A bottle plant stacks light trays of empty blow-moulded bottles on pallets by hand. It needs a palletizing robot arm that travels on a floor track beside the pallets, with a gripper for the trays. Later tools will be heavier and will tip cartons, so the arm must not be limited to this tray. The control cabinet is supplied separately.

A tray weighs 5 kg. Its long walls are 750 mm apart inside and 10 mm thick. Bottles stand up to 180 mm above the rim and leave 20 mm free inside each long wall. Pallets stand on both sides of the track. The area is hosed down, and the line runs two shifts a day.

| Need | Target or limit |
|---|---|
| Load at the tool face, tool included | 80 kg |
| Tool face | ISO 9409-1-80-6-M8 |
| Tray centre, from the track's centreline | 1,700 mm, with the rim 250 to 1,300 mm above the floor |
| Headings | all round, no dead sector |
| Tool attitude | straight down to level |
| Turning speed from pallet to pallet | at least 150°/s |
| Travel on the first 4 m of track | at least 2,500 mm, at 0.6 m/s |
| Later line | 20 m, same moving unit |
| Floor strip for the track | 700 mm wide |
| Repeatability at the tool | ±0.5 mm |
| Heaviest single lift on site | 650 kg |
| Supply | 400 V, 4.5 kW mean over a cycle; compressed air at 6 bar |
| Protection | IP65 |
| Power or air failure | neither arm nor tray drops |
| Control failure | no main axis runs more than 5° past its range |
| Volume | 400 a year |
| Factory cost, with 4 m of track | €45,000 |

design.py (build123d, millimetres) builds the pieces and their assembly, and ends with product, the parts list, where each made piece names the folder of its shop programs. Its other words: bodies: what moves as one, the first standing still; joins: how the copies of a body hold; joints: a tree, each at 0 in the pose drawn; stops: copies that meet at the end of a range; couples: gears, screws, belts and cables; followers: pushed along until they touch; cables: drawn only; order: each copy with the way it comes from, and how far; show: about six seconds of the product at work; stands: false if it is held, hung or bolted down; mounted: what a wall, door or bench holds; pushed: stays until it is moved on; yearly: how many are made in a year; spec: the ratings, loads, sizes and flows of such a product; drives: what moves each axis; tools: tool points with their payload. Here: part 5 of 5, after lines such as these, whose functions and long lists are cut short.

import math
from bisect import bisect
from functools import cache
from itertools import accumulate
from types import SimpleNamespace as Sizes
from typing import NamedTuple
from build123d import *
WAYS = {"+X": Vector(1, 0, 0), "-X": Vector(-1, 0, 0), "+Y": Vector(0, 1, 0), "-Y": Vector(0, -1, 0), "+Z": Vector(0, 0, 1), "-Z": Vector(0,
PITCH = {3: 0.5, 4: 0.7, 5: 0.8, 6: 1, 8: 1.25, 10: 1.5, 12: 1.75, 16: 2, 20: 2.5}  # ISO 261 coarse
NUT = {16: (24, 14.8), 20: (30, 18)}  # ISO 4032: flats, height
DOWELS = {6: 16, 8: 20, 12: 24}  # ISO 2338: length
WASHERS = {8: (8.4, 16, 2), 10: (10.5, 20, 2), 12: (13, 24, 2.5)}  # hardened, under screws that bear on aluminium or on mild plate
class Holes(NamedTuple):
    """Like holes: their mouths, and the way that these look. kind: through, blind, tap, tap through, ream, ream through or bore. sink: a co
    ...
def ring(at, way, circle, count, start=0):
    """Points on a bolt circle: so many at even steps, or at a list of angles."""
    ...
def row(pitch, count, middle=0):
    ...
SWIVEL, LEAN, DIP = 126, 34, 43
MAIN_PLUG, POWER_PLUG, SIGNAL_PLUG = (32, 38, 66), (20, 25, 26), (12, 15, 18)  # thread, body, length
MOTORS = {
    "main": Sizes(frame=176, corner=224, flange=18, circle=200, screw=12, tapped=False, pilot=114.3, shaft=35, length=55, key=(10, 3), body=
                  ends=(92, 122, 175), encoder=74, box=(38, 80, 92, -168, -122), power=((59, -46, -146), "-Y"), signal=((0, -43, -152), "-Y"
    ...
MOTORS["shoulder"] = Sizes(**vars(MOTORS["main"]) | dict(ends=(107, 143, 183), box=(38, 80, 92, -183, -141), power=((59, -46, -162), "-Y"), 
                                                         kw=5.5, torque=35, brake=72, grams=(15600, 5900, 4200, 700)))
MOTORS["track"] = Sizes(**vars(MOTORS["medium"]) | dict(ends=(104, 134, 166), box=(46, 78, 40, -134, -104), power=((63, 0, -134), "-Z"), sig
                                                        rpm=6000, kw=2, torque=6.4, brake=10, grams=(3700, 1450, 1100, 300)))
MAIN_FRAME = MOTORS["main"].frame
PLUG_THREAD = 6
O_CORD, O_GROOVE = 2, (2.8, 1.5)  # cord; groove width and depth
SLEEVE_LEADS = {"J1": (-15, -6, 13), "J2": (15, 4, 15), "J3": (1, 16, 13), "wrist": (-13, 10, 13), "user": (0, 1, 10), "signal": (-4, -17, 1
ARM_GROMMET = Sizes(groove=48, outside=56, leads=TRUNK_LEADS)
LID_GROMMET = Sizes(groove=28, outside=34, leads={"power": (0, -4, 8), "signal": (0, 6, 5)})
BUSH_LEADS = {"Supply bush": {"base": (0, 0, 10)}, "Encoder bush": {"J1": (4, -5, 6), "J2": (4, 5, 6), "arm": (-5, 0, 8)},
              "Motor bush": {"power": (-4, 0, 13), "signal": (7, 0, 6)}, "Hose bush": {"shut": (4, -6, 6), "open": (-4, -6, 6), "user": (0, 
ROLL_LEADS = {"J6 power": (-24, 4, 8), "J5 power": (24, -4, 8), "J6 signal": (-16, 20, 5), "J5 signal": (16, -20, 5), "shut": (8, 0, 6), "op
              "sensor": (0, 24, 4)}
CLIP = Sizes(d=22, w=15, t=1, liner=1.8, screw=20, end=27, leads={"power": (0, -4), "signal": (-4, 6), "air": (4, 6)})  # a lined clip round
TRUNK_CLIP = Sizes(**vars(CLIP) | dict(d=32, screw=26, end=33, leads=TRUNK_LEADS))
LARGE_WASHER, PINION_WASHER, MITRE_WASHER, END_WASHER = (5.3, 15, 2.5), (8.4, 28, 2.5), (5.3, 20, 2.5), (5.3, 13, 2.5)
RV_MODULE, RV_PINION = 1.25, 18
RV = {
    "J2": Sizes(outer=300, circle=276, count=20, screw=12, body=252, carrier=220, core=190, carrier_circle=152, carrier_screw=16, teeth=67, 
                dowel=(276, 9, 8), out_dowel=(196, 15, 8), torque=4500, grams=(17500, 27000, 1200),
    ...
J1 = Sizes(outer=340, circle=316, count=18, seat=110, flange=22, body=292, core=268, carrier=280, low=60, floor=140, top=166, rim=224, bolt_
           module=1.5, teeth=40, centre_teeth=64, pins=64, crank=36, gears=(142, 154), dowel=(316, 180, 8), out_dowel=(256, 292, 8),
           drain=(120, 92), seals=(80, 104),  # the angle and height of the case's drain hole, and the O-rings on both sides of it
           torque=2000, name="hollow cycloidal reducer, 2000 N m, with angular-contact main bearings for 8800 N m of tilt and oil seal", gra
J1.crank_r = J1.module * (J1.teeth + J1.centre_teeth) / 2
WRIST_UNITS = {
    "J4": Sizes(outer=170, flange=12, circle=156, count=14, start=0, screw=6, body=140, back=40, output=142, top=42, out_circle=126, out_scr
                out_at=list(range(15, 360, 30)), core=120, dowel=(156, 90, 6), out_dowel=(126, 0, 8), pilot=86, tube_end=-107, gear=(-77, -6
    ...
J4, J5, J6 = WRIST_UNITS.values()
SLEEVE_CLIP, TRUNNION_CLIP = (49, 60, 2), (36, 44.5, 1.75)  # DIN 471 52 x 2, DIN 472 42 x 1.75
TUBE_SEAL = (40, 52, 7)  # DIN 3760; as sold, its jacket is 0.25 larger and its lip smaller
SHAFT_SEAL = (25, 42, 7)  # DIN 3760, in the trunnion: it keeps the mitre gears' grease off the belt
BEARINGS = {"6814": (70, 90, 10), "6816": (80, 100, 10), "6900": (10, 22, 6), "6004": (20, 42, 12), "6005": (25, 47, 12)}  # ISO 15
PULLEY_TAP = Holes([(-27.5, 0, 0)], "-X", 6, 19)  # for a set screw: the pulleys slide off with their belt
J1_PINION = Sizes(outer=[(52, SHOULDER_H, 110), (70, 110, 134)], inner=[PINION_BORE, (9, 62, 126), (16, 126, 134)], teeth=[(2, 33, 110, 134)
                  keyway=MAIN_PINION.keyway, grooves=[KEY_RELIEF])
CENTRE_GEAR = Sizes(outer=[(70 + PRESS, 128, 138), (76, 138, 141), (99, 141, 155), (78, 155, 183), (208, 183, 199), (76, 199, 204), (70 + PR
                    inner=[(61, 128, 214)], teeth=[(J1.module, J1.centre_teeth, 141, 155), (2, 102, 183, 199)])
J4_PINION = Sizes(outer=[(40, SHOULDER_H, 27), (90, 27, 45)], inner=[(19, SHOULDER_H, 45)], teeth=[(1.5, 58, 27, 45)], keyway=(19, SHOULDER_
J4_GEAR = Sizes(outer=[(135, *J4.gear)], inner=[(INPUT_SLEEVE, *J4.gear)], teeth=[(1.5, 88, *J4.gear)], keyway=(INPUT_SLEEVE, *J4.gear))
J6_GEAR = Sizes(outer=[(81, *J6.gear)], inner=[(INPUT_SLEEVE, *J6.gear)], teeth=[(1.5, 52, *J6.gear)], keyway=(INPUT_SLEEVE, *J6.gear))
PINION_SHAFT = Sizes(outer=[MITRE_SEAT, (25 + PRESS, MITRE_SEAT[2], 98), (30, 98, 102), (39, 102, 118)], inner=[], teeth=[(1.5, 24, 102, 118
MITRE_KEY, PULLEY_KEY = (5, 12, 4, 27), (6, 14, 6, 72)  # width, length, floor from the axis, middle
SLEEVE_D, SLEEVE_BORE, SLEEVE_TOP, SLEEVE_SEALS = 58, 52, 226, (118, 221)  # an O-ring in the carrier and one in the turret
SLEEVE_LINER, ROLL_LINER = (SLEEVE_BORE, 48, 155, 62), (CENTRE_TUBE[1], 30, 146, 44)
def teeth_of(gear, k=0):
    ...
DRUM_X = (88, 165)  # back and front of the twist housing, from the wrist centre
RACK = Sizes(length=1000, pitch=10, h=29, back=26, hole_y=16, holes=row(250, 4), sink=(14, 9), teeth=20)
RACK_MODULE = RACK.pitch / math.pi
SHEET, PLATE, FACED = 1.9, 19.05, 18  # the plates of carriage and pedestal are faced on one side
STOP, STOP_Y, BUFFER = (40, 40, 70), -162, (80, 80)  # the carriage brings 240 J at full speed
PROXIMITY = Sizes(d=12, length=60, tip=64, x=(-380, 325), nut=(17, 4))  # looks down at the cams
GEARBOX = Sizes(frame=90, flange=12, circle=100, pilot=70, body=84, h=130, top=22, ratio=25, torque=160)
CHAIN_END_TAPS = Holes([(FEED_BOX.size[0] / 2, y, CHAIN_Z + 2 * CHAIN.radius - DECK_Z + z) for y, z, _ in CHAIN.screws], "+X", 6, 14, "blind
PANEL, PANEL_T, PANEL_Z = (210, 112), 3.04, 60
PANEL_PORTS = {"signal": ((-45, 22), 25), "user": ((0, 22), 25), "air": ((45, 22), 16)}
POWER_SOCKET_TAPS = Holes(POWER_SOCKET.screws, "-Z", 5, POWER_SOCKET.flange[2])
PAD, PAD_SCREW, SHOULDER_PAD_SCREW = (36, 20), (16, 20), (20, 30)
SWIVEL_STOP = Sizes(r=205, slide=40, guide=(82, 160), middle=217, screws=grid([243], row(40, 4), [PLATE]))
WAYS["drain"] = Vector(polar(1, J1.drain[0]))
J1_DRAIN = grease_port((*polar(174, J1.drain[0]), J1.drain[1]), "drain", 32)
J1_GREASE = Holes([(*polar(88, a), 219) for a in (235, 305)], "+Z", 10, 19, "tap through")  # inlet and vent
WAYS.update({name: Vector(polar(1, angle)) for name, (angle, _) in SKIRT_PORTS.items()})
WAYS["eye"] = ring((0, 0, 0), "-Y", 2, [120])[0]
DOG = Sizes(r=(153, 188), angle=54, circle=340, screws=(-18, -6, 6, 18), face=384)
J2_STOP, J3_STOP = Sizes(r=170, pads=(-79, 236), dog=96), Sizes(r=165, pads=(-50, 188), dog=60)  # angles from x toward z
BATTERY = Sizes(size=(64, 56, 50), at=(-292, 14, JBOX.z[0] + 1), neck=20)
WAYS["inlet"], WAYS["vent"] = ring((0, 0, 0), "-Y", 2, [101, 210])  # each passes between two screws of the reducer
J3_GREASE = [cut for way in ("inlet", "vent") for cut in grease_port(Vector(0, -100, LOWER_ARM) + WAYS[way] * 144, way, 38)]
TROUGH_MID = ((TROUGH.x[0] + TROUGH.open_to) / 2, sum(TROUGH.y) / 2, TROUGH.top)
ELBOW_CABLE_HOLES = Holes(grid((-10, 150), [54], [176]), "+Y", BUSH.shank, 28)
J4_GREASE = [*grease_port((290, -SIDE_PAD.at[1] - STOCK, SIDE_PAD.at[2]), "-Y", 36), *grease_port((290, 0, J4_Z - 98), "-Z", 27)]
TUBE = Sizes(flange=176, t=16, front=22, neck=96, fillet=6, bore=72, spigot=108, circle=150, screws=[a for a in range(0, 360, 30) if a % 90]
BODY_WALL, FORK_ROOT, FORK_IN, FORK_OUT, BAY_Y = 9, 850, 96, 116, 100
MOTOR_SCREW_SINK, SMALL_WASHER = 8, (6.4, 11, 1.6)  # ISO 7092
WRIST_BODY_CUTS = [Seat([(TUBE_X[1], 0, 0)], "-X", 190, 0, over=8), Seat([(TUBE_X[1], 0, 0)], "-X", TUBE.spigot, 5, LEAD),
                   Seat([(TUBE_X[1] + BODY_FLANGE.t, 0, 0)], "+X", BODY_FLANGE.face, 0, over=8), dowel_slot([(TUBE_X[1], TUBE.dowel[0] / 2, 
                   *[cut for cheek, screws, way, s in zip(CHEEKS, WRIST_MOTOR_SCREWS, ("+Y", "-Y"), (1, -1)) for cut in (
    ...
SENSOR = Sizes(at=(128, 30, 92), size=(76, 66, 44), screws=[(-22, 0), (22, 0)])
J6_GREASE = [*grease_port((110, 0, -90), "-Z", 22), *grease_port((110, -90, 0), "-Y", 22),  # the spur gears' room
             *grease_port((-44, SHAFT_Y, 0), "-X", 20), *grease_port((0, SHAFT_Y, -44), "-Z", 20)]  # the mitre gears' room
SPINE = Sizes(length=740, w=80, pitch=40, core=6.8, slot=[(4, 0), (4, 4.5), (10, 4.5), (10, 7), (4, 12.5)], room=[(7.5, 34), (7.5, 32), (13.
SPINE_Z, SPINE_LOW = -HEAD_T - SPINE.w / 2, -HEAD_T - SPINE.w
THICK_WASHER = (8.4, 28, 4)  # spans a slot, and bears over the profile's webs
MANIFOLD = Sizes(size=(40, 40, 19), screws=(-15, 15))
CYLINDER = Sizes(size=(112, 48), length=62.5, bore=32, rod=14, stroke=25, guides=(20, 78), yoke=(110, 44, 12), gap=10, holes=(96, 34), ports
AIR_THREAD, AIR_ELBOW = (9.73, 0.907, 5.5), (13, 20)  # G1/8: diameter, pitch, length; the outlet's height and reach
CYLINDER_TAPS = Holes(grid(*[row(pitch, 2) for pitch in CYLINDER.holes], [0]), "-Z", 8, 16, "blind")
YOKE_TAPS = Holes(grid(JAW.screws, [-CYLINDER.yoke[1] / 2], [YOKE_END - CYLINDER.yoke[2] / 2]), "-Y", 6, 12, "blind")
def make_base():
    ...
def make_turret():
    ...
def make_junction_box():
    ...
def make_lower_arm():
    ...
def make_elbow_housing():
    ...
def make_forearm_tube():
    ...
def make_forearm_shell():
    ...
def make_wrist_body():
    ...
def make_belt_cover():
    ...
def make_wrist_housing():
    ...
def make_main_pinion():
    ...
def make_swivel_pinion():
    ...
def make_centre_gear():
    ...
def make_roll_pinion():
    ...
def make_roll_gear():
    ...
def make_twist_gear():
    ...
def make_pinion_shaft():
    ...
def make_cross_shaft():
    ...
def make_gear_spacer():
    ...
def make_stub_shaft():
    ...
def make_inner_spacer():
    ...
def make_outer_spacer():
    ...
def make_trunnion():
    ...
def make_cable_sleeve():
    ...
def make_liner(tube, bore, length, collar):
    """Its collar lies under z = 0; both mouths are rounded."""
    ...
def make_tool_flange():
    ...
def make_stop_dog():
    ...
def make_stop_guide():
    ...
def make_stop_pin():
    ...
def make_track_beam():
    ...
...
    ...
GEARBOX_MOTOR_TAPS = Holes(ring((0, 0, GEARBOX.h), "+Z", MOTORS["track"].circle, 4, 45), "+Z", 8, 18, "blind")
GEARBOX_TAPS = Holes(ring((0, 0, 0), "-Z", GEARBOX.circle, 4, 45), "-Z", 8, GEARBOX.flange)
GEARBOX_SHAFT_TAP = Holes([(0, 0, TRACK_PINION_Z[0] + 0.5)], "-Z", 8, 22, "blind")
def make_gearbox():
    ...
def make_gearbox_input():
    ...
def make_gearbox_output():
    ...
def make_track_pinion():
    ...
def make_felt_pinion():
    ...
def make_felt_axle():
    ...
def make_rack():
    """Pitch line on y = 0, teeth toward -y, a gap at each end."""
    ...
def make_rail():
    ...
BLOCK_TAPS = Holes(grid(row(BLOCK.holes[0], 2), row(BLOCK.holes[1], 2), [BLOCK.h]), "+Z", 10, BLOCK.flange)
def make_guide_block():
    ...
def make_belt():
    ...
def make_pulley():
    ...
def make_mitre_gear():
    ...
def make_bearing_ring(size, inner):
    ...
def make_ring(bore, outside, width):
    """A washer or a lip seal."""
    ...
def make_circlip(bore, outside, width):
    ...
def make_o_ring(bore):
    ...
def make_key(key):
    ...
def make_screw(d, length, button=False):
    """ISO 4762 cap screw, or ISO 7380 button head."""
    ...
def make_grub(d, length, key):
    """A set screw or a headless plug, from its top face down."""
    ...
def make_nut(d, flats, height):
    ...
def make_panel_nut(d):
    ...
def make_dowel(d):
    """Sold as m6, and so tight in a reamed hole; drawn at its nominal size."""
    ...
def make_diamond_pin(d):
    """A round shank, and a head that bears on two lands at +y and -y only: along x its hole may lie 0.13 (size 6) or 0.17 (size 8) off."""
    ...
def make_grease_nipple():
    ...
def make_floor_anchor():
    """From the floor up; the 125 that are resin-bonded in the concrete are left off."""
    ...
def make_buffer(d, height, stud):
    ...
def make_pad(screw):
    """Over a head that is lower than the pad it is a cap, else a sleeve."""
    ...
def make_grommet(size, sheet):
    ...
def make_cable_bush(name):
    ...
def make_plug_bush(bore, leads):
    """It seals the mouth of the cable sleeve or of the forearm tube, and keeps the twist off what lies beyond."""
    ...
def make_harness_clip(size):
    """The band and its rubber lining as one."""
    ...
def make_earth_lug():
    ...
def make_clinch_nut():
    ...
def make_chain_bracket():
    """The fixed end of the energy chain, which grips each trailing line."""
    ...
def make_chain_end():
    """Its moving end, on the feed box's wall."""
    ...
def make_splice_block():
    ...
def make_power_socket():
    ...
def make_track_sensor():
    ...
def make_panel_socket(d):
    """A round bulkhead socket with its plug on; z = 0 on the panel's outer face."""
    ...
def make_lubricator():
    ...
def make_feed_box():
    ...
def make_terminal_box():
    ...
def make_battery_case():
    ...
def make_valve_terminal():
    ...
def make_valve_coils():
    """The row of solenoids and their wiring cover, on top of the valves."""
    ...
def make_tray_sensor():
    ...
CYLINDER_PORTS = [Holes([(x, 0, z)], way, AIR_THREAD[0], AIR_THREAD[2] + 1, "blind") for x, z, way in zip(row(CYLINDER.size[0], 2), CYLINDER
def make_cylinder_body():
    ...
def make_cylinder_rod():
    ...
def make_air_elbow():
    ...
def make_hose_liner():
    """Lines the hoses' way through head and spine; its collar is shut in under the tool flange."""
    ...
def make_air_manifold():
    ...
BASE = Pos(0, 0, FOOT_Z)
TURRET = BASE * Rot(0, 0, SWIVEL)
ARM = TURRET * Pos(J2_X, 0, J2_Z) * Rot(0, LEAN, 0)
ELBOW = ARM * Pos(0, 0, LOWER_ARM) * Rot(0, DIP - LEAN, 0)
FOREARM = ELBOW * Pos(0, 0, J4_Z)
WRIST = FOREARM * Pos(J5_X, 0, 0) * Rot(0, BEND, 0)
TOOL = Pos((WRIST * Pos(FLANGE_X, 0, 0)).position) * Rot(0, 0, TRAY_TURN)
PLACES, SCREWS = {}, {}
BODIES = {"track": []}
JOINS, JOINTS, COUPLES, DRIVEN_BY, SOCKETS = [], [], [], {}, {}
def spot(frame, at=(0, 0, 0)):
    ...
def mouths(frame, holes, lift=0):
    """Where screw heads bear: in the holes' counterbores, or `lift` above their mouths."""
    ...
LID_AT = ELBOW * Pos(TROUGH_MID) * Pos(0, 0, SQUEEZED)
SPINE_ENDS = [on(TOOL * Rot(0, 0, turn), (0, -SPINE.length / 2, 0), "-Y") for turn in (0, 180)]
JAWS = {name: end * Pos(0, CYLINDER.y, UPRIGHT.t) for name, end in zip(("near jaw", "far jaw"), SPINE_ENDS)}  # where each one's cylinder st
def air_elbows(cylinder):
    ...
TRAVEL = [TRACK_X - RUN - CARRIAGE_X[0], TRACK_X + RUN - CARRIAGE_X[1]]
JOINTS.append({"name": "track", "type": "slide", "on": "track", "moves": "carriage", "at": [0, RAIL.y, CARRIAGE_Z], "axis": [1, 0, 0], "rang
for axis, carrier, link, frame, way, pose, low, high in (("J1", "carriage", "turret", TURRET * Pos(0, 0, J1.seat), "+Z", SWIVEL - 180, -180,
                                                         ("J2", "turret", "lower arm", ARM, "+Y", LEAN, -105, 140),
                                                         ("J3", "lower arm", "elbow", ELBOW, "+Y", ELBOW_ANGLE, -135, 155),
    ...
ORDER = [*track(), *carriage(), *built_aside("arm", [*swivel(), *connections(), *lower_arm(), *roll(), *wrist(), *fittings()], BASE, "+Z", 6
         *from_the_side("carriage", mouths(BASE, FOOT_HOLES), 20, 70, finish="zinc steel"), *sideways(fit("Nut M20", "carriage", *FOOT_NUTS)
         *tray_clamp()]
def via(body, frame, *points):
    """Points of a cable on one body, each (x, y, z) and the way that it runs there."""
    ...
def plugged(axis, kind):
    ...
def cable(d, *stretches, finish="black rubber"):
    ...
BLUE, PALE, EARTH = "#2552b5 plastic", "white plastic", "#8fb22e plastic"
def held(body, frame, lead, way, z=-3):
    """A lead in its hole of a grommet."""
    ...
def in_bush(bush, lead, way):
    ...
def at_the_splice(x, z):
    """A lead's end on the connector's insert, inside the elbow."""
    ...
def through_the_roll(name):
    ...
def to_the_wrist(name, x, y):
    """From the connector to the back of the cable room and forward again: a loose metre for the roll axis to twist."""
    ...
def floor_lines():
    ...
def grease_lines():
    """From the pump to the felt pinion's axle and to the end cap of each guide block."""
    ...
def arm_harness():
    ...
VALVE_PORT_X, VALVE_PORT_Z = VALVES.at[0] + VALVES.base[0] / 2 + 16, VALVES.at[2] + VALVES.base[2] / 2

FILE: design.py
def elbow_harness():
    rear, lid = ELBOW_CABLE_HOLES.at[0][0], TROUGH_MID[0]
    in_lid = lambda name: held("elbow", LID_AT, LID_GROMMET.leads[name], "+Z", 1)
    lines = [cable(13, at_the_splice(-26, -8), via("elbow", ELBOW, ((80, 16, 178), "-X"), ((rear + 38, 10, 176), "-X")), in_bush("Motor bush", "power", "+Z"),
                   via("elbow", ELBOW, ((-36, 92, 136), (-4, -1, -7))), plugged("J3", "power")),
             cable(6, at_the_splice(-14, -10), via("elbow", ELBOW, ((90, 28, 176), "-X"), ((rear + 32, 18, 176), "-X")), in_bush("Motor bush", "signal", "+Z"),
                   via("elbow", ELBOW, ((0, 140, 140), (0, 1, -1))), plugged("J3", "signal")),
             cable(8, at_the_splice(-28, 7), via("elbow", ELBOW, ((92, 2, 192), "-X"), ((lid + 34, 3, 190), "-X")), in_lid("power"),
                   via("elbow", ELBOW, ((lid + 6, 2, 310), "+Z")), plugged("J4", "power")),
             cable(5, at_the_splice(-19, 1), via("elbow", ELBOW, ((105, -5, 184), "-X"), ((lid + 34, 0, 182), (-3, 1, 0))), in_lid("signal"),
                   via("elbow", ELBOW, ((70, 80, 285), (2, 0.5, 0.5))), plugged("J4", "signal")),
             cable(10, at_the_splice(2, -9), in_bush("Hose bush", "user", "+Z"),
                   via("elbow", ELBOW, ((142, 86, 136), (-1, 0, -6)), ((169, 104, 96), (3, 2, 0)), ((200, 122, 134), "+Z"), ((200, 122, 174), "+Z"))),
             cable(5, via("elbow", ELBOW, ((218, 122, 230), "+X"), ((242, 122, 230), "+X"))),
             cable(5, via("elbow", ELBOW, ((300, 122, 240), "+Z"), ((320, 100, 350), (0, -1, 2)), ((340, 51, 386), "-Y")))]
    for axis, s in (("J6", 1), ("J5", -1)):
        lines += [cable(8, to_the_wrist(f"{axis} power", 22 - 5 * s, 27 - 4.5 * s), via("forearm", FOREARM, ((660, -52 * s, 14 * s), (3, -s, 0)), ((722, -62 * s, 26 * s), (3, 0, s))),
                        plugged(axis, "power")),
                  cable(5, to_the_wrist(f"{axis} signal", 4 - 4 * s, 12 - 3 * s), via("forearm", FOREARM, ((630, -32 * s, 26 * s), (3, -2 * s, s)), ((676, -78 * s, 46 * s), "+X")),
                        plugged(axis, "signal"))]
    between_motors = lambda y, z: via("forearm", FOREARM, ((660, y - 18, z), "+X"), ((760, y - 18, z), "+X"), ((FORK_ROOT, y, z - 6), "+X"))
    for name, s in (("shut", 1), ("open", -1)):
        y = 4 * s
        loop = [((VALVE_PORT_X + 30, 70, 300), (0.3, 1, -2)), ((545, 102, 190), (1, 0, -2)), ((525, 104, 150), (-2, 0, -1)),
                ((480, 104, 185), (-1, 0, 2))] if s > 0 else [((VALVE_PORT_X + 36, 45, 318), (0, 2, -1)), ((460, 76, 280), (-3, 0, -1))]
        lines.append(cable(6, via("elbow", ELBOW, ((VALVE_PORT_X, 24 + 12 * s, VALVE_PORT_Z), "+X"), *loop, ((370, 86 + y, 268), "-X"),
                                  ((230, 86 + y, 256), (-3, 0, -1))), in_bush("Hose bush", name, "-Z"),
                           via("elbow", ELBOW, ((185, 16 + y, 180), (4, -1, 0))), through_the_roll(name), between_motors(y, 4),
                           via("wrist", WRIST, ((30, y, 0), "+X"), ((DRUM_X[0], y, 0), "+X")),
                           via("flange", TOOL, ((3 * s, 0, 10), "-Z"), ((3 * s, 0, SPINE_LOW), "-Z")), finish=BLUE))
    sensor = (SENSOR.at[0] - SENSOR.size[0] / 2, 12, SENSOR.at[2] + 20)
    return [*lines, cable(4, to_the_wrist("sensor", -8, -3), between_motors(0, 12), via("wrist", WRIST, ((0, 8, 70), (1, 0, 1)), (sensor, "+X")))]


def clamp_hoses():
    """From the manifold along the spine's upper slots, round each upright and down to both ports of its cylinder."""
    middle, slot, lines = -SPINE.length / 2, SPINE_Z + SPINE.pitch / 2, []
    for end, cylinder in zip(SPINE_ENDS, JAWS.values()):
        for s, elbow in zip((-1, 1), air_elbows(cylinder)):
            lines.append(cable(6, via("flange", end, ((s * MANIFOLD.size[0] / 2, SPINE_LOW - 10, middle + 10), (s, 0, 0)),
                                      ((s * 60, SPINE_Z - 15, middle + 40), (0, 1, 1)),
                                      ((s * 48, slot, middle + 110), (-s, 0, 4)), ((s * 34, slot, middle + 180), "+Z"), ((s * 34, slot, -110), "+Z"),
                                      ((s * 56, slot, -40), (s, 0, 2)),
                                      ((s * 70, slot - 60, 20), "-Y")), via("flange", elbow, ((AIR_ELBOW[1], 0, AIR_ELBOW[0]), "-X")), finish=BLUE))
    return lines


CABLES = [*floor_lines(), *grease_lines(), *arm_harness(), *elbow_harness(), *clamp_hoses()]


def copies(piece, shape):
    return [at * shape for at in PLACES[piece]]


if __name__ == "__main__":
    assembly = Compound(children=[
        *copies("Track beam", make_track_beam()),  # Track beam
        *copies("Rack beam", make_rack_beam()),  # Rack beam
        *copies("Joint key", make_joint_key()),  # Joint key
        *copies("Track cam", make_track_cam()),  # Track cam
        *copies("Track tie", make_track_tie()),  # Track tie
        *copies("Foot lug", make_foot_lug()),  # Foot lug
        *copies("End stop", make_end_stop()),  # End stop
        *copies("Cable duct", make_cable_duct()),  # Cable duct
        *copies("Floor anchor", make_floor_anchor()),  # Floor anchor
        *copies("Nut M16", make_nut(16, *NUT[16])),  # Nut M16
        *copies("Track pan", make_track_pan()),  # Track pan
        *copies("Guide rail", make_rail()),  # Guide rail
        *copies("Rack", make_rack()),  # Rack
        *copies("Guide block", make_guide_block()),  # Guide block
        *copies("Track buffer", make_buffer(*BUFFER, 12)),  # Track buffer
        *copies("Earth lug", make_earth_lug()),  # Earth lug
        *copies("Chain bracket", make_chain_bracket()),  # Chain bracket
        *copies("Chain end", make_chain_end()),  # Chain end
        *copies("Pinion guard", make_pinion_guard()),  # Pinion guard
        *copies("Clinch nut", make_clinch_nut()),  # Clinch nut
        *copies("Carriage", make_carriage()),  # Carriage
        *copies("Striker", make_striker()),  # Striker
        *copies("Track sensor", make_track_sensor()),  # Track sensor
        *copies("Sensor nut", make_nut(PROXIMITY.d, *PROXIMITY.nut)),  # Sensor nut
        *copies("Felt pinion axle", make_felt_axle()),  # Felt pinion axle
        *copies("Felt pinion", make_felt_pinion()),  # Felt pinion
        *copies("Track gearbox", make_gearbox()),  # Track gearbox
        *copies("Track gearbox output", make_gearbox_output()),  # Track gearbox output
        *copies("Track gearbox input", make_gearbox_input()),  # Track gearbox input
        *copies("Track pinion", make_track_pinion()),  # Track pinion
        *copies("Pinion washer", make_ring(*PINION_WASHER)),  # Pinion washer
        *copies("Track motor stator", make_motor_stator(MOTORS["track"])),  # Track motor stator
        *copies("Track motor rotor", make_motor_rotor(MOTORS["track"])),  # Track motor rotor
        *copies("Track motor brake", make_motor_brake(MOTORS["track"])),  # Track motor brake
        *copies("Track motor encoder", make_motor_encoder(MOTORS["track"])),  # Track motor encoder
        *copies("Medium motor stator", make_motor_stator(MOTORS["medium"])),  # Medium motor stator
        *copies("Medium motor rotor", make_motor_rotor(MOTORS["medium"])),  # Medium motor rotor
        *copies("Medium motor brake", make_motor_brake(MOTORS["medium"])),  # Medium motor brake
        *copies("Medium motor encoder", make_motor_encoder(MOTORS["medium"])),  # Medium motor encoder
        *copies("Power plug", make_plug(POWER_PLUG)),  # Power plug
        *copies("Main power plug", make_angled_plug()),  # Main power plug
        *copies("Encoder plug", make_plug(SIGNAL_PLUG)),  # Encoder plug
        *copies("Pedestal foot", make_pedestal_foot()),  # Pedestal foot
        *copies("Pedestal column", make_pedestal_column()),  # Pedestal column
        *copies("Pedestal top", make_pedestal_top()),  # Pedestal top
        *copies("Pedestal rib", make_pedestal_rib()),  # Pedestal rib
        *copies("Dowel 12", make_dowel(12)),  # Dowel 12
        *copies("Lubricator", make_lubricator()),  # Lubricator
        *copies("Harness clip", make_harness_clip(CLIP)),  # Harness clip
        *copies("Trunk clip", make_harness_clip(TRUNK_CLIP)),  # Trunk clip
        *copies("Feed box", make_feed_box()),  # Feed box
        *copies("J1 reducer case", make_swivel_case()),  # J1 reducer case
        *copies("J1 reducer carrier", make_swivel_carrier()),  # J1 reducer carrier
        *copies("J1 reducer crankshaft", make_swivel_crank()),  # J1 reducer crankshaft
        *copies("Cable sleeve", make_cable_sleeve()),  # Cable sleeve
        *copies("Sleeve liner", make_liner(*SLEEVE_LINER)),  # Sleeve liner
        *copies("Sleeve bush", make_plug_bush(SLEEVE_BORE, SLEEVE_LEADS)),  # Sleeve bush
        *copies("O-ring 55", make_o_ring(55)),  # O-ring 55
        *copies("Base", make_base()),  # Base
        *copies("Stop guide", make_stop_guide()),  # Stop guide
        *copies("Stop pin", make_stop_pin()),  # Stop pin
        *copies("Stop dog", make_stop_dog()),  # Stop dog
        *copies("Turret pad", make_pad(PAD_SCREW[0])),  # Turret pad
        *copies("Shoulder pad", make_pad(SHOULDER_PAD_SCREW[0])),  # Shoulder pad
        *copies("O-ring 289", make_o_ring(289)),  # O-ring 289
        *copies("Bearing 6814 inner ring", make_bearing_ring("6814", True)),  # Bearing 6814 inner ring
        *copies("Bearing 6814 outer ring", make_bearing_ring("6814", False)),  # Bearing 6814 outer ring
        *copies("Centre gear", make_centre_gear()),  # Centre gear
        *copies("O-ring 230", make_o_ring(230)),  # O-ring 230
        *copies("Turret", make_turret()),  # Turret
        *copies("Grease nipple", make_grease_nipple()),  # Grease nipple
        *copies("Drain plug", make_grub(10, 10, 5)),  # Drain plug
        *copies("Main motor stator", make_motor_stator(MOTORS["main"])),  # Main motor stator
        *copies("Main motor rotor", make_motor_rotor(MOTORS["main"])),  # Main motor rotor
        *copies("Main motor brake", make_motor_brake(MOTORS["main"])),  # Main motor brake
        *copies("Main motor encoder", make_motor_encoder(MOTORS["main"])),  # Main motor encoder
        *copies("O-ring 118", make_o_ring(118)),  # O-ring 118
        *copies("Swivel pinion", make_swivel_pinion()),  # Swivel pinion
        *copies("Connector panel", make_connector_panel()),  # Connector panel
        *copies("Base power socket", make_power_socket()),  # Base power socket
        *copies("Base signal socket", make_panel_socket(PANEL_PORTS["signal"][1])),  # Base signal socket
        *copies("Base signal socket nut", make_panel_nut(PANEL_PORTS["signal"][1])),  # Base signal socket nut
        *copies("Base user socket", make_panel_socket(PANEL_PORTS["user"][1])),  # Base user socket
        *copies("Base user socket nut", make_panel_nut(PANEL_PORTS["user"][1])),  # Base user socket nut
        *copies("Base air socket", make_panel_socket(PANEL_PORTS["air"][1])),  # Base air socket
        *copies("Base air socket nut", make_panel_nut(PANEL_PORTS["air"][1])),  # Base air socket nut
        *copies("Junction box", make_junction_box()),  # Junction box
        *copies("Supply bush", make_cable_bush("Supply bush")),  # Supply bush
        *copies("Encoder bush", make_cable_bush("Encoder bush")),  # Encoder bush
        *copies("Panel gasket", make_panel_gasket()),  # Panel gasket
        *copies("Battery case", make_battery_case()),  # Battery case
        *copies("Backup board", make_backup_board()),  # Backup board
        *copies("Junction gasket", make_junction_gasket()),  # Junction gasket
        *copies("Junction lid", make_junction_lid()),  # Junction lid
        *copies("Lower arm", make_lower_arm()),  # Lower arm
        *copies("J2 reducer case", make_rv_case(RV["J2"])),  # J2 reducer case
        *copies("J2 reducer carrier", make_rv_carrier(RV["J2"])),  # J2 reducer carrier
        *copies("J2 reducer crankshaft", make_rv_crank(RV["J2"])),  # J2 reducer crankshaft
        *copies("O-ring 249", make_o_ring(249)),  # O-ring 249
        *copies("O-ring 96", make_o_ring(96)),  # O-ring 96
        *copies("J3 reducer case", make_rv_case(RV["J3"])),  # J3 reducer case
        *copies("J3 reducer carrier", make_rv_carrier(RV["J3"])),  # J3 reducer carrier
        *copies("J3 reducer crankshaft", make_rv_crank(RV["J3"])),  # J3 reducer crankshaft
        *copies("O-ring 211", make_o_ring(211)),  # O-ring 211
        *copies("Elbow pad", make_pad(PAD_SCREW[0])),  # Elbow pad
        *copies("Harness cover", make_harness_cover()),  # Harness cover
        *copies("Harness gasket", make_harness_gasket()),  # Harness gasket
        *copies("Grommet", make_grommet(ARM_GROMMET, PANEL_T)),  # Grommet
        *copies("Shoulder motor stator", make_motor_stator(MOTORS["shoulder"])),  # Shoulder motor stator
        *copies("Shoulder motor rotor", make_motor_rotor(MOTORS["shoulder"])),  # Shoulder motor rotor
        *copies("Shoulder motor brake", make_motor_brake(MOTORS["shoulder"])),  # Shoulder motor brake
        *copies("Shoulder motor encoder", make_motor_encoder(MOTORS["shoulder"])),  # Shoulder motor encoder
        *copies("Main pinion", make_main_pinion()),  # Main pinion
        *copies("Elbow housing", make_elbow_housing()),  # Elbow housing
        *copies("J4 reducer case", make_wrist_case(J4)),  # J4 reducer case
        *copies("J4 reducer output", make_wrist_output(J4)),  # J4 reducer output
        *copies("J4 reducer input", make_wrist_input(J4)),  # J4 reducer input
        *copies("O-ring 137", make_o_ring(137)),  # O-ring 137
        *copies("Roll gear", make_roll_gear()),  # Roll gear
        *copies("Sleeve circlip", make_circlip(*SLEEVE_CLIP)),  # Sleeve circlip
        *copies("Roll pinion", make_roll_pinion()),  # Roll pinion
        *copies("Set screw", make_grub(6, 10, 3)),  # Set screw
        *copies("Elbow lid", make_elbow_lid()),  # Elbow lid
        *copies("Elbow gasket", make_elbow_gasket()),  # Elbow gasket
        *copies("Splice block", make_splice_block()),  # Splice block
        *copies("Motor bush", make_cable_bush("Motor bush")),  # Motor bush
        *copies("Hose bush", make_cable_bush("Hose bush")),  # Hose bush
        *copies("Lid grommet", make_grommet(LID_GROMMET, PANEL_T)),  # Lid grommet
        *copies("Tube seal", make_ring(*TUBE_SEAL)),  # Tube seal
        *copies("Forearm tube", make_forearm_tube()),  # Forearm tube
        *copies("Roll bush", make_plug_bush(TUBE.bore, ROLL_LEADS)),  # Roll bush
        *copies("Roll liner", make_liner(*ROLL_LINER)),  # Roll liner
        *copies("Wrist body", make_wrist_body()),  # Wrist body
        *copies("Pinion shaft", make_pinion_shaft()),  # Pinion shaft
        *copies("Bearing 6005 inner ring", make_bearing_ring("6005", True)),  # Bearing 6005 inner ring
        *copies("Bearing 6005 outer ring", make_bearing_ring("6005", False)),  # Bearing 6005 outer ring
        *copies("Inner spacer", make_inner_spacer()),  # Inner spacer
        *copies("Outer spacer", make_outer_spacer()),  # Outer spacer
        *copies("Mitre key", make_key(MITRE_KEY)),  # Mitre key
        *copies("Mitre gear", make_mitre_gear()),  # Mitre gear
        *copies("Mitre washer", make_ring(*MITRE_WASHER)),  # Mitre washer
        *copies("Large washer", make_ring(*LARGE_WASHER)),  # Large washer
        *copies("J5 reducer case", make_wrist_case(J5)),  # J5 reducer case
        *copies("J5 reducer output", make_wrist_output(J5)),  # J5 reducer output
        *copies("Wrist housing", make_wrist_housing()),  # Wrist housing
        *copies("J6 reducer case", make_wrist_case(J6)),  # J6 reducer case
        *copies("J6 reducer output", make_wrist_output(J6)),  # J6 reducer output
        *copies("J6 reducer input", make_wrist_input(J6)),  # J6 reducer input
        *copies("Twist gear", make_twist_gear()),  # Twist gear
        *copies("O-ring 117", make_o_ring(117)),  # O-ring 117
        *copies("Trunnion", make_trunnion()),  # Trunnion
        *copies("Bearing 6004 inner ring", make_bearing_ring("6004", True)),  # Bearing 6004 inner ring
        *copies("Bearing 6004 outer ring", make_bearing_ring("6004", False)),  # Bearing 6004 outer ring
        *copies("Trunnion circlip", make_circlip(*TRUNNION_CLIP)),  # Trunnion circlip
        *copies("Cross shaft", make_cross_shaft()),  # Cross shaft
        *copies("Shaft seal", make_ring(*SHAFT_SEAL)),  # Shaft seal
        *copies("Gear spacer", make_gear_spacer()),  # Gear spacer
        *copies("Bearing 6900 inner ring", make_bearing_ring("6900", True)),  # Bearing 6900 inner ring
        *copies("Bearing 6900 outer ring", make_bearing_ring("6900", False)),  # Bearing 6900 outer ring
        *copies("End washer", make_ring(*END_WASHER)),  # End washer
        *copies("Pulley key", make_key(PULLEY_KEY)),  # Pulley key
        *copies("Bearing 6816 inner ring", make_bearing_ring("6816", True)),  # Bearing 6816 inner ring
        *copies("Bearing 6816 outer ring", make_bearing_ring("6816", False)),  # Bearing 6816 outer ring
        *copies("J5 reducer input", make_wrist_input(J5)),  # J5 reducer input
        *copies("Stub shaft", make_stub_shaft()),  # Stub shaft
        *copies("Small motor stator", make_motor_stator(MOTORS["small"])),  # Small motor stator
        *copies("Small motor rotor", make_motor_rotor(MOTORS["small"])),  # Small motor rotor
        *copies("Small motor brake", make_motor_brake(MOTORS["small"])),  # Small motor brake
        *copies("Small motor encoder", make_motor_encoder(MOTORS["small"])),  # Small motor encoder
        *copies("Small washer", make_ring(*SMALL_WASHER)),  # Small washer
        *copies("Pulley", make_pulley()),  # Pulley
        *copies("Belt", make_belt()),  # Belt
        *copies("Belt cover gasket", make_belt_cover_gasket()),  # Belt cover gasket
        *copies("Belt cover", make_belt_cover()),  # Belt cover
        *copies("Forearm shell", make_forearm_shell()),  # Forearm shell
        *copies("Valve plate", make_valve_plate()),  # Valve plate
        *copies("Valve terminal", make_valve_terminal()),  # Valve terminal
        *copies("Valve coils", make_valve_coils()),  # Valve coils
        *copies("Box plate", make_box_plate()),  # Box plate
        *copies("Terminal box", make_terminal_box()),  # Terminal box
        *copies("Tray sensor", make_tray_sensor()),  # Tray sensor
        *copies("Nut M20", make_nut(20, *NUT[20])),  # Nut M20
        *copies("Tool flange", make_tool_flange()),  # Tool flange
        *copies("Dowel 8", make_dowel(8)),  # Dowel 8
        *copies("Diamond pin 6", make_diamond_pin(6)),  # Diamond pin 6
        *copies("Diamond pin 8", make_diamond_pin(8)),  # Diamond pin 8
        *copies("Clamp head", make_clamp_head()),  # Clamp head
        *copies("Hose liner", make_hose_liner()),  # Hose liner
        *copies("Clamp spine", make_clamp_spine()),  # Clamp spine
        *copies("Thick washer", make_ring(*THICK_WASHER)),  # Thick washer
        *copies("Air manifold", make_air_manifold()),  # Air manifold
        *copies("Clamp upright", make_clamp_upright()),  # Clamp upright
        *copies("Clamp cylinder", make_cylinder_body()),  # Clamp cylinder
        *copies("Clamp cylinder rod", make_cylinder_rod()),  # Clamp cylinder rod
        *copies("Clamp blade", make_clamp_blade()),  # Clamp blade
        *copies("Air elbow", make_air_elbow()),  # Air elbow
        *copies("Clamp jaw", make_clamp_jaw()),  # Clamp jaw
        *copies("Washer M8", make_ring(*WASHERS[8])),  # Washer M8
        *copies("Washer M10", make_ring(*WASHERS[10])),  # Washer M10
        *copies("Washer M12", make_ring(*WASHERS[12])),  # Washer M12
        *copies("Button screw M5x10", make_screw(5, 10, True)),  # Button screw M5x10
        *copies("Button screw M5x12", make_screw(5, 12, True)),  # Button screw M5x12
        *copies("Button screw M6x12", make_screw(6, 12, True)),  # Button screw M6x12
        *copies("Button screw M6x16", make_screw(6, 16, True)),  # Button screw M6x16
        *copies("Button screw M8x25", make_screw(8, 25, True)),  # Button screw M8x25
        *copies("Button screw M8x30", make_screw(8, 30, True)),  # Button screw M8x30
        *copies("Cap screw M3x8", make_screw(3, 8)),  # Cap screw M3x8
        *copies("Cap screw M5x10", make_screw(5, 10)),  # Cap screw M5x10
        *copies("Cap screw M5x16", make_screw(5, 16)),  # Cap screw M5x16
        *copies("Cap screw M5x25", make_screw(5, 25)),  # Cap screw M5x25
        *copies("Cap screw M5x30", make_screw(5, 30)),  # Cap screw M5x30
        *copies("Cap screw M5x40", make_screw(5, 40)),  # Cap screw M5x40
        *copies("Cap screw M5x80", make_screw(5, 80)),  # Cap screw M5x80
        *copies("Cap screw M6x10", make_screw(6, 10)),  # Cap screw M6x10
        *copies("Cap screw M6x20", make_screw(6, 20)),  # Cap screw M6x20
        *copies("Cap screw M6x25", make_screw(6, 25)),  # Cap screw M6x25
        *copies("Cap screw M6x30", make_screw(6, 30)),  # Cap screw M6x30
        *copies("Cap screw M6x35", make_screw(6, 35)),  # Cap screw M6x35
        *copies("Cap screw M8x20", make_screw(8, 20)),  # Cap screw M8x20
        *copies("Cap screw M8x25", make_screw(8, 25)),  # Cap screw M8x25
        *copies("Cap screw M8x30", make_screw(8, 30)),  # Cap screw M8x30
        *copies("Cap screw M8x35", make_screw(8, 35)),  # Cap screw M8x35
        *copies("Cap screw M8x90", make_screw(8, 90)),  # Cap screw M8x90
        *copies("Cap screw M8x110", make_screw(8, 110)),  # Cap screw M8x110
        *copies("Cap screw M8x120", make_screw(8, 120)),  # Cap screw M8x120
        *copies("Cap screw M10x20", make_screw(10, 20)),  # Cap screw M10x20
        *copies("Cap screw M10x25", make_screw(10, 25)),  # Cap screw M10x25
        *copies("Cap screw M10x40", make_screw(10, 40)),  # Cap screw M10x40
        *copies("Cap screw M10x45", make_screw(10, 45)),  # Cap screw M10x45
        *copies("Cap screw M10x130", make_screw(10, 130)),  # Cap screw M10x130
        *copies("Cap screw M12x35", make_screw(12, 35)),  # Cap screw M12x35
        *copies("Cap screw M12x40", make_screw(12, 40)),  # Cap screw M12x40
        *copies("Cap screw M12x45", make_screw(12, 45)),  # Cap screw M12x45
        *copies("Cap screw M16x20", make_screw(16, 20)),  # Cap screw M16x20
        *copies("Cap screw M16x45", make_screw(16, 45)),  # Cap screw M16x45
        *copies("Cap screw M20x30", make_screw(20, 30)),  # Cap screw M20x30
        *copies("Cap screw M20x70", make_screw(20, 70)),  # Cap screw M20x70
    ])


def made(folder, material, finish):
    return {"folder": folder, "material": material, "finish": finish}


def bought(name, material, finish, grams, *threads, **more):
    return {"bought": name, "material": material, "finish": finish, "grams": grams, **({"threads": [t for group in threads for t in group]} if threads else {}), **more}


def tapped(holes, pitch=None):
    return [{"male": False, "d": holes.d, "pitch": pitch or PITCH[holes.d], "from": list(Vector(p)), "to": list(Vector(p) - WAYS[holes.way] * holes.depth)}
            for p in holes.at]


def thread(d, pitch, z0, z1, male=True):
    return [{"male": male, "d": d, "pitch": pitch, "from": [0, 0, z0], "to": [0, 0, z1]}]

def motor_pieces(size):
    m, kind = MOTORS[size], size.capitalize() + " motor"
    flange = [tapped(Holes(ring((0, 0, 0), "+Z", m.circle, 4, 45), "+Z", m.screw, m.flange))] if m.tapped else []
    end = [thread(8, PITCH[8], m.length, m.length - 25, False)] if m.frame == MAIN_FRAME else []
    name = f"AC servo motor {m.frame} frame, 400 V {m.kw} kW, {m.torque} N m, to {m.rpm} rpm, with oil seal, 24 V spring brake of {m.brake} N m and 17-bit absolute encoder"
    power, signal = (tapped(Holes([at], way, plug[0], PLUG_THREAD + 1), 1) for (at, way), plug in ((m.power, m.plug), (m.signal, SIGNAL_PLUG)))
    return {f"{kind} stator": bought(name, "steel", BLACK, m.grams[0], *flange), f"{kind} rotor": bought(name, "steel", "ground steel", m.grams[1], *end),
            f"{kind} brake": bought(name, "steel", BLACK, m.grams[2], power), f"{kind} encoder": bought(name, "aluminium", "#3a3b40 paint", m.grams[3], signal)}


def reducer_pieces(axis, unit, parts, finish, *taps):
    case, output, drive = (f"{axis} reducer {part}" for part in parts)
    return {case: bought(unit.name, "steel", finish, unit.grams[0]), output: bought(unit.name, "steel", "ground steel", unit.grams[1], *map(tapped, taps)),
            drive: bought(unit.name, "hardened steel", "ground steel", unit.grams[2])}


def drive(joint, size, ratio, speed, limit, **more):
    """What a motor gives at its joint through the gearing, at 85% efficiency, unless its reducer bears less: its rating `limit`, and 2.5 times that for speeding up."""
    geared = MOTORS[size].torque * ratio * 0.85
    return {"joint": joint, "by": DRIVEN_BY[joint], "rated": round(min(geared, limit)), "peak": round(min(2 * geared, 2.5 * limit)), "speed": speed, "brake": True, **more}


def dog_stops(joint, stop, pose, dog, pads):
    """Where each end of a dog meets a pad. pads: (copy, angle) for each end."""
    reach = DOG.angle / 2 + math.degrees(math.asin(PAD[0] / 2 / stop.r))
    return [{"joint": joint, "at": round(stop.dog - angle - side * reach - pose, 2), "between": [dog, pad]} for side, (pad, angle) in zip((1, -1), pads)]


def grease_flow(frame, ports):
    """From one port of a gear room to the other."""
    inlet, vent = (spot(mouths(frame, port, -14)[0]) for port in ports[::2])
    return {"of": "grease", "bar": 0.3, "in": inlet, "out": vent}


NEWTONS_A_NM = 2000 / (RACK_MODULE * RACK.teeth)  # at the track's pinion
CREAM, BLACK, TRACK_GREY, MILL_SCALE = "#ecebdc paint", "#1d1e21 paint", "#56616b paint", "#3d3531 paint"
IRON, CAST_AL, MILD, GEAR_STEEL, BAR_AL = "ductile iron", "aluminium A356", "mild steel S235", "case-hardening steel 16MnCr5", "aluminium 6061-T6"
GUIDE = "profile rail and carriage 30, flanged, 4000 long, three long carriages, 58.6 kN"
TRACK_GEARBOX = "planetary gearbox 90 frame, 25 to 1, 160 N m, output shaft with spline DIN 5480 W22 x 1.25 x 16"
RACK_SET = "rack set, pitch 10: hardened racks, drive pinion with spline DIN 5480 N22 x 1.25 x 16, and felt lubrication pinion on its axle"
VALVE_SET = "valve terminal, four bistable 5/2 solenoid valves 24 V 1 W, with inlet check valve and silencer"  # a tray stays held if power or air fails
CYLINDER_SET = "guided pneumatic cylinder, bore 32, stroke 25, double acting, with two guide rods and yoke"
product = {
    "name": "Six-axis palletizing robot on a floor track",
    "yearly": 400,
    "pieces": {
        "Base": made("base", IRON, CREAM), "Turret": made("turret", IRON, CREAM), "Lower arm": made("lower_arm", IRON, CREAM),
        "Junction box": made("junction_box", CAST_AL, CREAM), "Elbow housing": made("elbow_housing", CAST_AL, CREAM),
        "Forearm tube": made("forearm_tube", CAST_AL, BLACK),
        "Wrist body": made("wrist_body", CAST_AL, CREAM), "Wrist housing": made("wrist_housing", CAST_AL, CREAM), "Belt cover": made("belt_cover", CAST_AL, BLACK),
        "Main pinion": made("main_pinion", GEAR_STEEL, "ground steel"), "Swivel pinion": made("swivel_pinion", GEAR_STEEL, "ground steel"),
        "Centre gear": made("centre_gear", GEAR_STEEL, "ground steel"), "Roll pinion": made("roll_pinion", GEAR_STEEL, "ground steel"),
        "Roll gear": made("roll_gear", GEAR_STEEL, "ground steel"), "Twist gear": made("twist_gear", GEAR_STEEL, "ground steel"),
        "Pinion shaft": made("pinion_shaft", GEAR_STEEL, "ground steel"), "Cross shaft": made("cross_shaft", "alloy steel 42CrMo4", "steel"),
        "Inner spacer": made("inner_spacer", MILD, "steel"), "Outer spacer": made("outer_spacer", MILD, "steel"),
        "Trunnion": made("trunnion", "steel C45", "blackened steel"), "Cable sleeve": made("cable_sleeve", MILD, "blackened steel"),
        "Tool flange": made("tool_flange", "alloy steel 42CrMo4", "nickel"),
        "Track beam": made("track_beam", MILD, TRACK_GREY), "Track tie": made("track_tie", MILD, TRACK_GREY), "Foot lug": made("foot_lug", MILD, TRACK_GREY),
        "End stop": made("end_stop", MILD, TRACK_GREY), "Track pan": made("track_pan", "steel DC01", "#45494d paint"),
        "Pinion guard": made("pinion_guard", "galvanised steel DX51D", "zinc steel"), "Cable duct": made("cable_duct", "galvanised steel DX51D", "zinc steel"),
        "Carriage": made("carriage", MILD, "#4d5056 paint"),
        "Pedestal foot": made("pedestal_foot", MILD, MILL_SCALE), "Pedestal top": made("pedestal_top", MILD, MILL_SCALE),
        "Pedestal column": made("pedestal_column", MILD, MILL_SCALE), "Pedestal rib": made("pedestal_rib", MILD, MILL_SCALE),
        "Connector panel": made("connector_panel", MILD, CREAM), "Panel gasket": made("panel_gasket", "foam", "black rubber"),
        "Junction gasket": made("junction_gasket", "foam", "black rubber"), "Belt cover gasket": made("belt_cover_gasket", "foam", "black rubber"),
        "Junction lid": made("junction_lid", "steel DC01", CREAM), "Harness cover": made("harness_cover", MILD, CREAM),
        "Elbow lid": made("elbow_lid", "steel DC01", CREAM),
        "Forearm shell": made("forearm_shell", "aluminium 5052-H32", BLACK), "Valve plate": made("valve_plate", MILD, "zinc steel"),
        "Box plate": made("box_plate", MILD, CREAM),
        "Rack beam": made("rack_beam", MILD, TRACK_GREY), "Joint key": made("joint_key", "steel C45", "blackened steel"),
        "Track cam": made("track_cam", MILD, "zinc steel"), "Striker": made("striker", MILD, "#4d5056 paint"),
        "Stop dog": made("stop_dog", MILD, CREAM), "Stop guide": made("stop_guide", MILD, CREAM), "Stop pin": made("stop_pin", "steel C45", "blackened steel"),
        "Gear spacer": made("gear_spacer", MILD, "steel"), "Stub shaft": made("stub_shaft", "alloy steel 42CrMo4", "steel"),
        "Sleeve liner": made("sleeve_liner", "PA12", "white plastic"), "Roll liner": made("roll_liner", "PA12", "white plastic"),
        "Harness gasket": made("harness_gasket", "foam", "black rubber"), "Elbow gasket": made("elbow_gasket", "foam", "black rubber"),
        "Backup board": made("backup_board", "FR4", "green plastic"),
        "Clamp head": made("clamp_head", BAR_AL, "aluminium"), "Clamp upright": made("clamp_upright", BAR_AL, "aluminium"),
        "Clamp blade": made("clamp_blade", "aluminium 5052-H32", "aluminium"),
        "Clamp spine": made("clamp_spine", "aluminium 6063-T6", "aluminium"),
        "Clamp jaw": made("clamp_jaw", "acetal (POM)", "#4fa341 plastic"),
        **{name: piece for size in MOTORS for name, piece in motor_pieces(size).items()},
        **reducer_pieces("J1", J1, ("case", "carrier", "crankshaft"), CREAM, J1_SLEEVE_TAPS),
        **{name: piece for axis, unit in RV.items() for name, piece in reducer_pieces(axis, unit, ("case", "carrier", "crankshaft"), CREAM, rv_taps(unit)).items()},
        **{name: piece for axis, unit in WRIST_UNITS.items() for name,
           piece in reducer_pieces(axis, unit, ("case", "output", "input"), "blackened steel", output_taps(unit)).items()},
        "J5 reducer input": bought(J5.name, "hardened steel", "ground steel", J5.grams[2], tapped(J5_INPUT_TAP)),
        "Track gearbox": bought(TRACK_GEARBOX, "steel", "stainless steel", 2900, tapped(GEARBOX_MOTOR_TAPS), tapped(GEARBOX_TAPS)),
        "Track gearbox input": bought(TRACK_GEARBOX, "steel", "steel", 500),
        "Track gearbox output": bought(TRACK_GEARBOX, "steel", "ground steel", 1000, tapped(GEARBOX_SHAFT_TAP)),
        "Rack": bought(RACK_SET, "hardened steel", "blackened steel", 5800), "Track pinion": bought(RACK_SET, "hardened steel", "ground steel", 570),
        "Felt pinion": bought(RACK_SET, "felt", "#d8cfa8 plastic", 40), "Felt pinion axle": bought(RACK_SET, "steel", "zinc steel", 55, thread(10, 1.5, -PLATE, -3)),
        "Guide rail": bought(GUIDE, "bearing steel", "ground steel", 17900), "Guide block": bought(GUIDE, "bearing steel", "ground steel", 1400, tapped(BLOCK_TAPS)),
        "Floor anchor": bought("resin anchor stud M16 with floor collar, 83 above the floor, 25 kN", "steel", "zinc steel", 220, thread(16, 2, 6, 83)),
        "Track buffer": bought("cellular polyurethane crane buffer 80 x 80 on a steel plate, stud M12, 600 J", "TPU", "black rubber", 400, thread(12, 1.75, 0, -16)),
        **{pad: bought("polyurethane push-on bumper cap 36 x 20, for a 24 head", "TPU", finish, 16)
           for pad, finish in (("Elbow pad", "#e8bd78 plastic"), ("Turret pad", "black rubber"))},
        "Shoulder pad": bought("polyurethane bumper sleeve 36 x 20, for a 30 head", "TPU", "black rubber", 8),
        "Track sensor": bought("inductive proximity switch M12, 8 mm range, 24 V, normally closed", "brass", "nickel", 30, thread(PROXIMITY.d, 1, 0, PROXIMITY.length)),
        "Sensor nut": bought("thin nut M12x1", "brass", "nickel", 4, thread(PROXIMITY.d, 1, 0, PROXIMITY.nut[1], False)),
        "Lubricator": bought("grease pump 24 V 5 W with cartridge, seven outlets and steel stud", "PA6", "white plastic", 350, thread(16, 2, 0, -17)),
        "Feed box": bought("steel terminal enclosure 180 x 80 x 290 with 60 A terminals and glands, IP65", "steel", "dark grey paint", 3200, tapped(CHAIN_END_TAPS)),
        "Terminal box": bought("terminal enclosure 104 x 76 x 24, IP65", "ABS", "white plastic", 120),
        "Battery case": bought("lidded plastic battery case with two 3.6 V lithium C cells side by side, lead and M20 neck", "PA6", "black plastic", 180,
                               thread(BATTERY.neck, PITCH[BATTERY.neck], 0, 7)),
        "Valve terminal": bought(VALVE_SET, "aluminium", "aluminium", 1300), "Valve coils": bought(VALVE_SET, "PA6", "black plastic", 450),
        "Tray sensor": bought("laser distance sensor 24 V 3 W", "zinc", "black plastic", 280),
        "Clamp cylinder": bought(CYLINDER_SET, "aluminium", "aluminium", 750, tapped(CYLINDER_TAPS), *[tapped(port, AIR_THREAD[1]) for port in CYLINDER_PORTS]),
        "Clamp cylinder rod": bought(CYLINDER_SET, "steel", "nickel", 900, tapped(YOKE_TAPS)),
        "Air elbow": bought("swivel push-in elbow G1/8 with flow control, 6 mm tube, 10 bar", "brass", "black plastic", 18, thread(*AIR_THREAD[:2], 0, -AIR_THREAD[2])),
        "Hose liner": bought("flanged plastic sleeve 16 x 100", "PA6", "black plastic", 8),
        "Air manifold": bought("air distributor block, two galleries of three 6 mm push-in ports", "aluminium", "aluminium", 80),
        "Belt": bought("timing belt round-tooth 5 mm, 15 wide, endless, 925 long, 185 teeth", "rubber", "black rubber", 47, flexible=True),
        "Pulley": bought("timing pulley HTD 5M, 36 teeth, 15 mm belt, bore 19 with keyway and M6 set screw hole", "steel", "blackened steel", 340, tapped(PULLEY_TAP)),
        "Mitre gear": bought("mitre gear module 2, 20 teeth, hardened, bore 14 with keyway", "hardened steel", "blackened steel", 90),
        **{f"Bearing {size} {side} ring": bought(f"ball bearing {size}-2RS, {bore} x {outside} x {width}", "bearing steel", "ground steel",
                                                 round(share * (outside ** 2 - bore ** 2) * width / 230))
           for size, (bore, outside, width) in BEARINGS.items() for side, share in (("inner", 0.35), ("outer", 0.65))},
        "Tube seal": bought("rotary shaft seal 40 x 52 x 7, type A, fkm", "rubber FKM", "black rubber", 12),
        "Shaft seal": bought("rotary shaft seal 25 x 42 x 7, type A, fkm", "rubber FKM", "black rubber", 11),
        **{piece: {"bought": f"ORING {piece.split()[1]}x{O_CORD}"} for piece in PLACES if piece.startswith("O-ring")},
        "Sleeve circlip": bought("external circlip DIN471 52 x 2", "spring steel", "blackened steel", 11, flexible=True),
        "Trunnion circlip": bought("internal circlip DIN472 42 x 1.75", "spring steel", "blackened steel", 6, flexible=True),
        "Mitre key": bought("round-ended key 5 x 5 x 12, DIN 6885", "steel C45", "steel", 2),
        "Pulley key": bought("round-ended key 6 x 6 x 14, DIN 6885", "steel C45", "steel", 4),
        "Large washer": bought("thick washer 5.3 x 15 x 2.5", "steel", "zinc steel", 3),
        "Pinion washer": bought("shaft end washer 8.4 x 28 x 2.5", "steel", "zinc steel", 11),
        "Mitre washer": bought("shaft end washer 5.3 x 20 x 2.5", "hardened steel", "blackened steel", 6),
        "End washer": bought("shaft end washer 5.3 x 13 x 2.5", "hardened steel", "blackened steel", 2),
        **{f"Washer M{d}": bought(f"hardened washer {bore} x {outside} x {t}, 300 HV", "hardened steel", "blackened steel", round((outside ** 2 - bore ** 2) * t / 162, 1))
           for d, (bore, outside, t) in WASHERS.items()},
        "Thick washer": bought("thick washer 8.4 x 28 x 4", "steel", "zinc steel", 17), "Small washer": bought("small washer 6.4 x 11 x 1.6", "steel", "zinc steel", 0.8),
        "Grease nipple": bought("grease nipple M10, DIN 71412 A, straight", "steel", "zinc steel", 9, thread(10, 1.5, 0, -8)),
        "Drain plug": {"bought": "ISO4026 M10x10"},  # both go in with thread sealant
        "Grommet": bought("slit rubber grommet for a 48 hole, five leads", "rubber NBR", "black rubber", 22),
        "Lid grommet": bought("slit rubber grommet for a 28 hole, two leads", "rubber NBR", "black rubber", 8),
        **{bush: bought("slit push-in rubber grommet, for leads of " + ", ".join(str(lead[2]) for lead in leads.values()), "rubber NBR", "black rubber", grams)
           for bush, leads, grams in (*((*item, 6) for item in BUSH_LEADS.items()), ("Sleeve bush", SLEEVE_LEADS, 26), ("Roll bush", ROLL_LEADS, 70))},
        "Harness clip": bought("rubber-lined steel cable clamp for a 22 bundle, with a long foot for M6", "zinc steel", "zinc steel", 17),
        "Trunk clip": bought("rubber-lined steel cable clamp for a 32 bundle, with a long foot for M6", "zinc steel", "zinc steel", 24),
        "Earth lug": bought("bare ring terminal 16 mm2, M6", "copper, tinned", "tin", 4.9),
        **{piece: bought(f"{end} end with strain relief of an energy chain 21 x 125 inside, radius 150, 2250 long", "PA6-GF30", "black plastic", 220)
           for piece, end in (("Chain bracket", "fixed"), ("Chain end", "moving"))},
        "Splice block": bought("keyed modular bulkhead connector with hood and gasket, 630 V: 3 contacts 70 A, 18 of 16 A, 25 signal, earth, IP65", "aluminium", "grey paint", 380),
        "Base power socket": bought("keyed modular bulkhead connector size 24B with hood and gasket, 630 V: 9 contacts 70 A, 24 of 16 A, earth, IP65", "aluminium", "grey paint", 750,
                                    tapped(POWER_SOCKET_TAPS)),
        "Main power plug": bought("keyed round motor plug, 3 phases, earth and brake, 630 V 60 A", "zinc", "black plastic", 190, thread(MAIN_PLUG[0], 1, 0, -PLUG_THREAD)),
        "Power plug": bought("keyed round motor plug, 3 phases, earth and brake, 630 V 30 A", "zinc", "black plastic", 70, thread(POWER_PLUG[0], 1, 0, -PLUG_THREAD)),
        "Encoder plug": bought("keyed round plug M12, 8 pins, 30 V 2 A", "zinc", "nickel", 20, thread(SIGNAL_PLUG[0], 1, 0, -PLUG_THREAD)),
        **{f"Base {name} socket": bought(what, "zinc", "nickel", 5 * d, thread(d, 1.5, 0, -16)) for (name, (at, d)), what in zip(PANEL_PORTS.items(), (
            "keyed bulkhead socket with plug, 17 pins, 60 V 3 A", "keyed bulkhead socket with plug, 12 pins, 60 V 3 A", "bulkhead air fitting 3/8 inch"))},
        **{f"Base {name} socket nut": bought(f"panel nut M{d}x1.5", "brass", "nickel", d // 2, thread(d, 1.5, 0, 6, False)) for name, (at, d) in PANEL_PORTS.items()},
        "Set screw": {"bought": "ISO4026 M6x10"}, **{f"Dowel {d}": {"bought": f"ISO2338 {d}x{DOWELS[d]}"} for d in (8, 12)},
        **{f"Diamond pin {d}": bought(f"diamond locating pin {d} x {DOWELS[d]}, hardened and ground, shank r6, head d9", "hardened steel", "ground steel",
                                      round(d * d * DOWELS[d] / 205, 1)) for d in (6, 8)},
        "Clinch nut": {"bought": "CLINCH M6"}, "Nut M16": {"bought": "ISO4032 M16"}, "Nut M20": {"bought": "ISO4032 M20"}, **SCREWS,
    },
    "bodies": BODIES,
    "joins": JOINS,
    "joints": JOINTS,
    "couples": COUPLES,
    "stops": [{"joint": "track", "at": TRAVEL[0], "between": ["Striker-1", "Track buffer-1"]},
              {"joint": "track", "at": TRAVEL[1], "between": ["Striker-2", "Track buffer-2"]},
              *[{"joint": "stop pin", "at": at, "between": ["Stop pin-1", "Stop guide-1"]} for at in row(2 * SWIVEL_STOP.slide, 2)],
              *dog_stops("J2", J2_STOP, LEAN, "Stop dog-1", zip(("Shoulder pad-1", "Shoulder pad-2"), J2_STOP.pads)),
              *dog_stops("J3", J3_STOP, DIP - LEAN, "Stop dog-2", [("Elbow pad-1", J3_STOP.pads[0] + turn) for turn in (0, 360)]),
              *[{"joint": jaw, "at": at, "between": [f"Clamp cylinder rod-{k}", f"Clamp cylinder-{k}"]} for k, jaw in enumerate(JAWS, 1) for at in (0, CYLINDER.stroke)]],
    "followers": [{"joint": "stop pin", "between": ["Stop pin-1", "Turret pad-1"], "pushed": True}],
    "drives": [drive("track", "track", GEARBOX.ratio * NEWTONS_A_NM, 750, GEARBOX.torque * NEWTONS_A_NM),
               drive("J1", "main", J1.pins * J1.teeth / J1.centre_teeth * teeth_of(CENTRE_GEAR, 1) / teeth_of(J1_PINION), 180, J1.torque),
               drive("J2", "shoulder", RV["J2"].pins * RV["J2"].teeth / RV_PINION, 180, RV["J2"].torque, peak=8000),  # limited by the control, for the swivel's bearing
               drive("J3", "main", RV["J3"].pins * RV["J3"].teeth / RV_PINION, 160, RV["J3"].torque),
               drive("J4", "medium", J4.ratio * teeth_of(J4_GEAR) / teeth_of(J4_PINION), 185, J4.torque),
               drive("J5", "small", J5.ratio - 1, 165, J5.torque),
               drive("J6", "small", J6.ratio * teeth_of(J6_GEAR) / teeth_of(PINION_SHAFT), 280, J6.torque, **{"with": "J5"}),
               *[{"joint": jaw, "by": [f"Clamp cylinder-{k}", f"Clamp cylinder rod-{k}"], "rated": 330, "peak": 390, "speed": 100} for k, jaw in enumerate(JAWS, 1)]],  # at 6 bar
    "tools": [{"on": "Tool flange-1", "at": spot(TOOL), "payload_kg": 80}],
    # The controller stands in a cabinet of its own, with one drive an axis, the brake outputs and the two-channel stop circuit, which cuts all drives and drops all brakes.
    # Rails: 400 V from the drives (1.3 N m an ampere), 60 A peak to J2 (4 mm2), 45 A to J1 and J3 (2.5 mm2), 12 A to the track (1.5 mm2) and to J4 to J6 (0.75 mm2);
    # 24 V 8 A for the brakes, in each motor's power lead; 24 V 1 A for valves, sensors and grease pump; 5 V 1 A for the encoders, and 3.6 V from the battery case
    # (behind a fuse, a resistor and a diode on the backup board) while the cabinet is off. Earth: 16 mm2 to the track, the carriage and the base casting, and a core in each motor's lead.
    # The energy chain brings to the feed box a servo cable each for J1, J2, J3, the wrist and the track, the encoder cable (a pair for each drive), the user cable, earth and air.
    # From there: track motor and encoder, both track sensors (home and limit inputs), grease pump, and the four sockets of the base.
    # Power socket: J1 motor, J2 motor, and through the elbow's connector the J3 to J6 motors. Signal socket: backup board, and from it the J1 and J2 encoders and, through
    # the elbow's connector, those of J3 to J6; its backup line runs back down to the track's encoder. User socket (24 V, valve outputs, sensor input): past the board to the
    # elbow's connector, and on to terminal boxes, valves and tray sensor. Air socket: valve terminal, and from it the manifold and both ports of each clamp cylinder.
    # The leads in the arm are robot cable for a twist of 360 degrees a metre each way.
    "cables": CABLES,
    "stands": False,
    "mounted": [copy for copy in BODIES["track"] if copy.startswith("Floor anchor")],  # a side of the track is lifted with up to 12 kN
    "order": ORDER,
    "show": [{"move": dict.fromkeys(JAWS, 22), "seconds": 0.5}, {"move": {"J2": -16, "J3": 2, "J5": 14}, "seconds": 1},
             {"move": {"track": -1200, "J1": 130, "J6": -50}, "seconds": 2.2}, {"move": {"J2": 8, "J3": 22, "J5": -30}, "seconds": 1},
             {"move": dict.fromkeys(JAWS, 0), "seconds": 0.4},
             {"move": {"track": -500, "J1": 50, "J2": -25, "J3": -10, "J4": 90, "J5": 0, "J6": 0}, "seconds": 1.4},
             {"move": {"track": 0, "J1": 0, "J2": 0, "J3": 0, "J4": 0}, "seconds": 1.3}],
    # Mass: 555 kg for the arm, and an estimate of 600 kg for 4 m of track, the carriage, the pedestal and the clamp.
    "spec": {"grams": 1155000, "volts": 400, "watts": 4500, "ip": 65, "mates": [["Tool flange-1", "PCD 80"]],
             "flows": [{"of": "grease", "bar": 0.3, "in": spot(mouths(TURRET, J1_GREASE, -14)[0]), "out": spot(mouths(BASE, J1_DRAIN[0], -14)[0])},
                       grease_flow(ARM, J3_GREASE), grease_flow(ELBOW, J4_GREASE), grease_flow(WRIST, J6_GREASE[:4]), grease_flow(WRIST, J6_GREASE[4:])]},
}
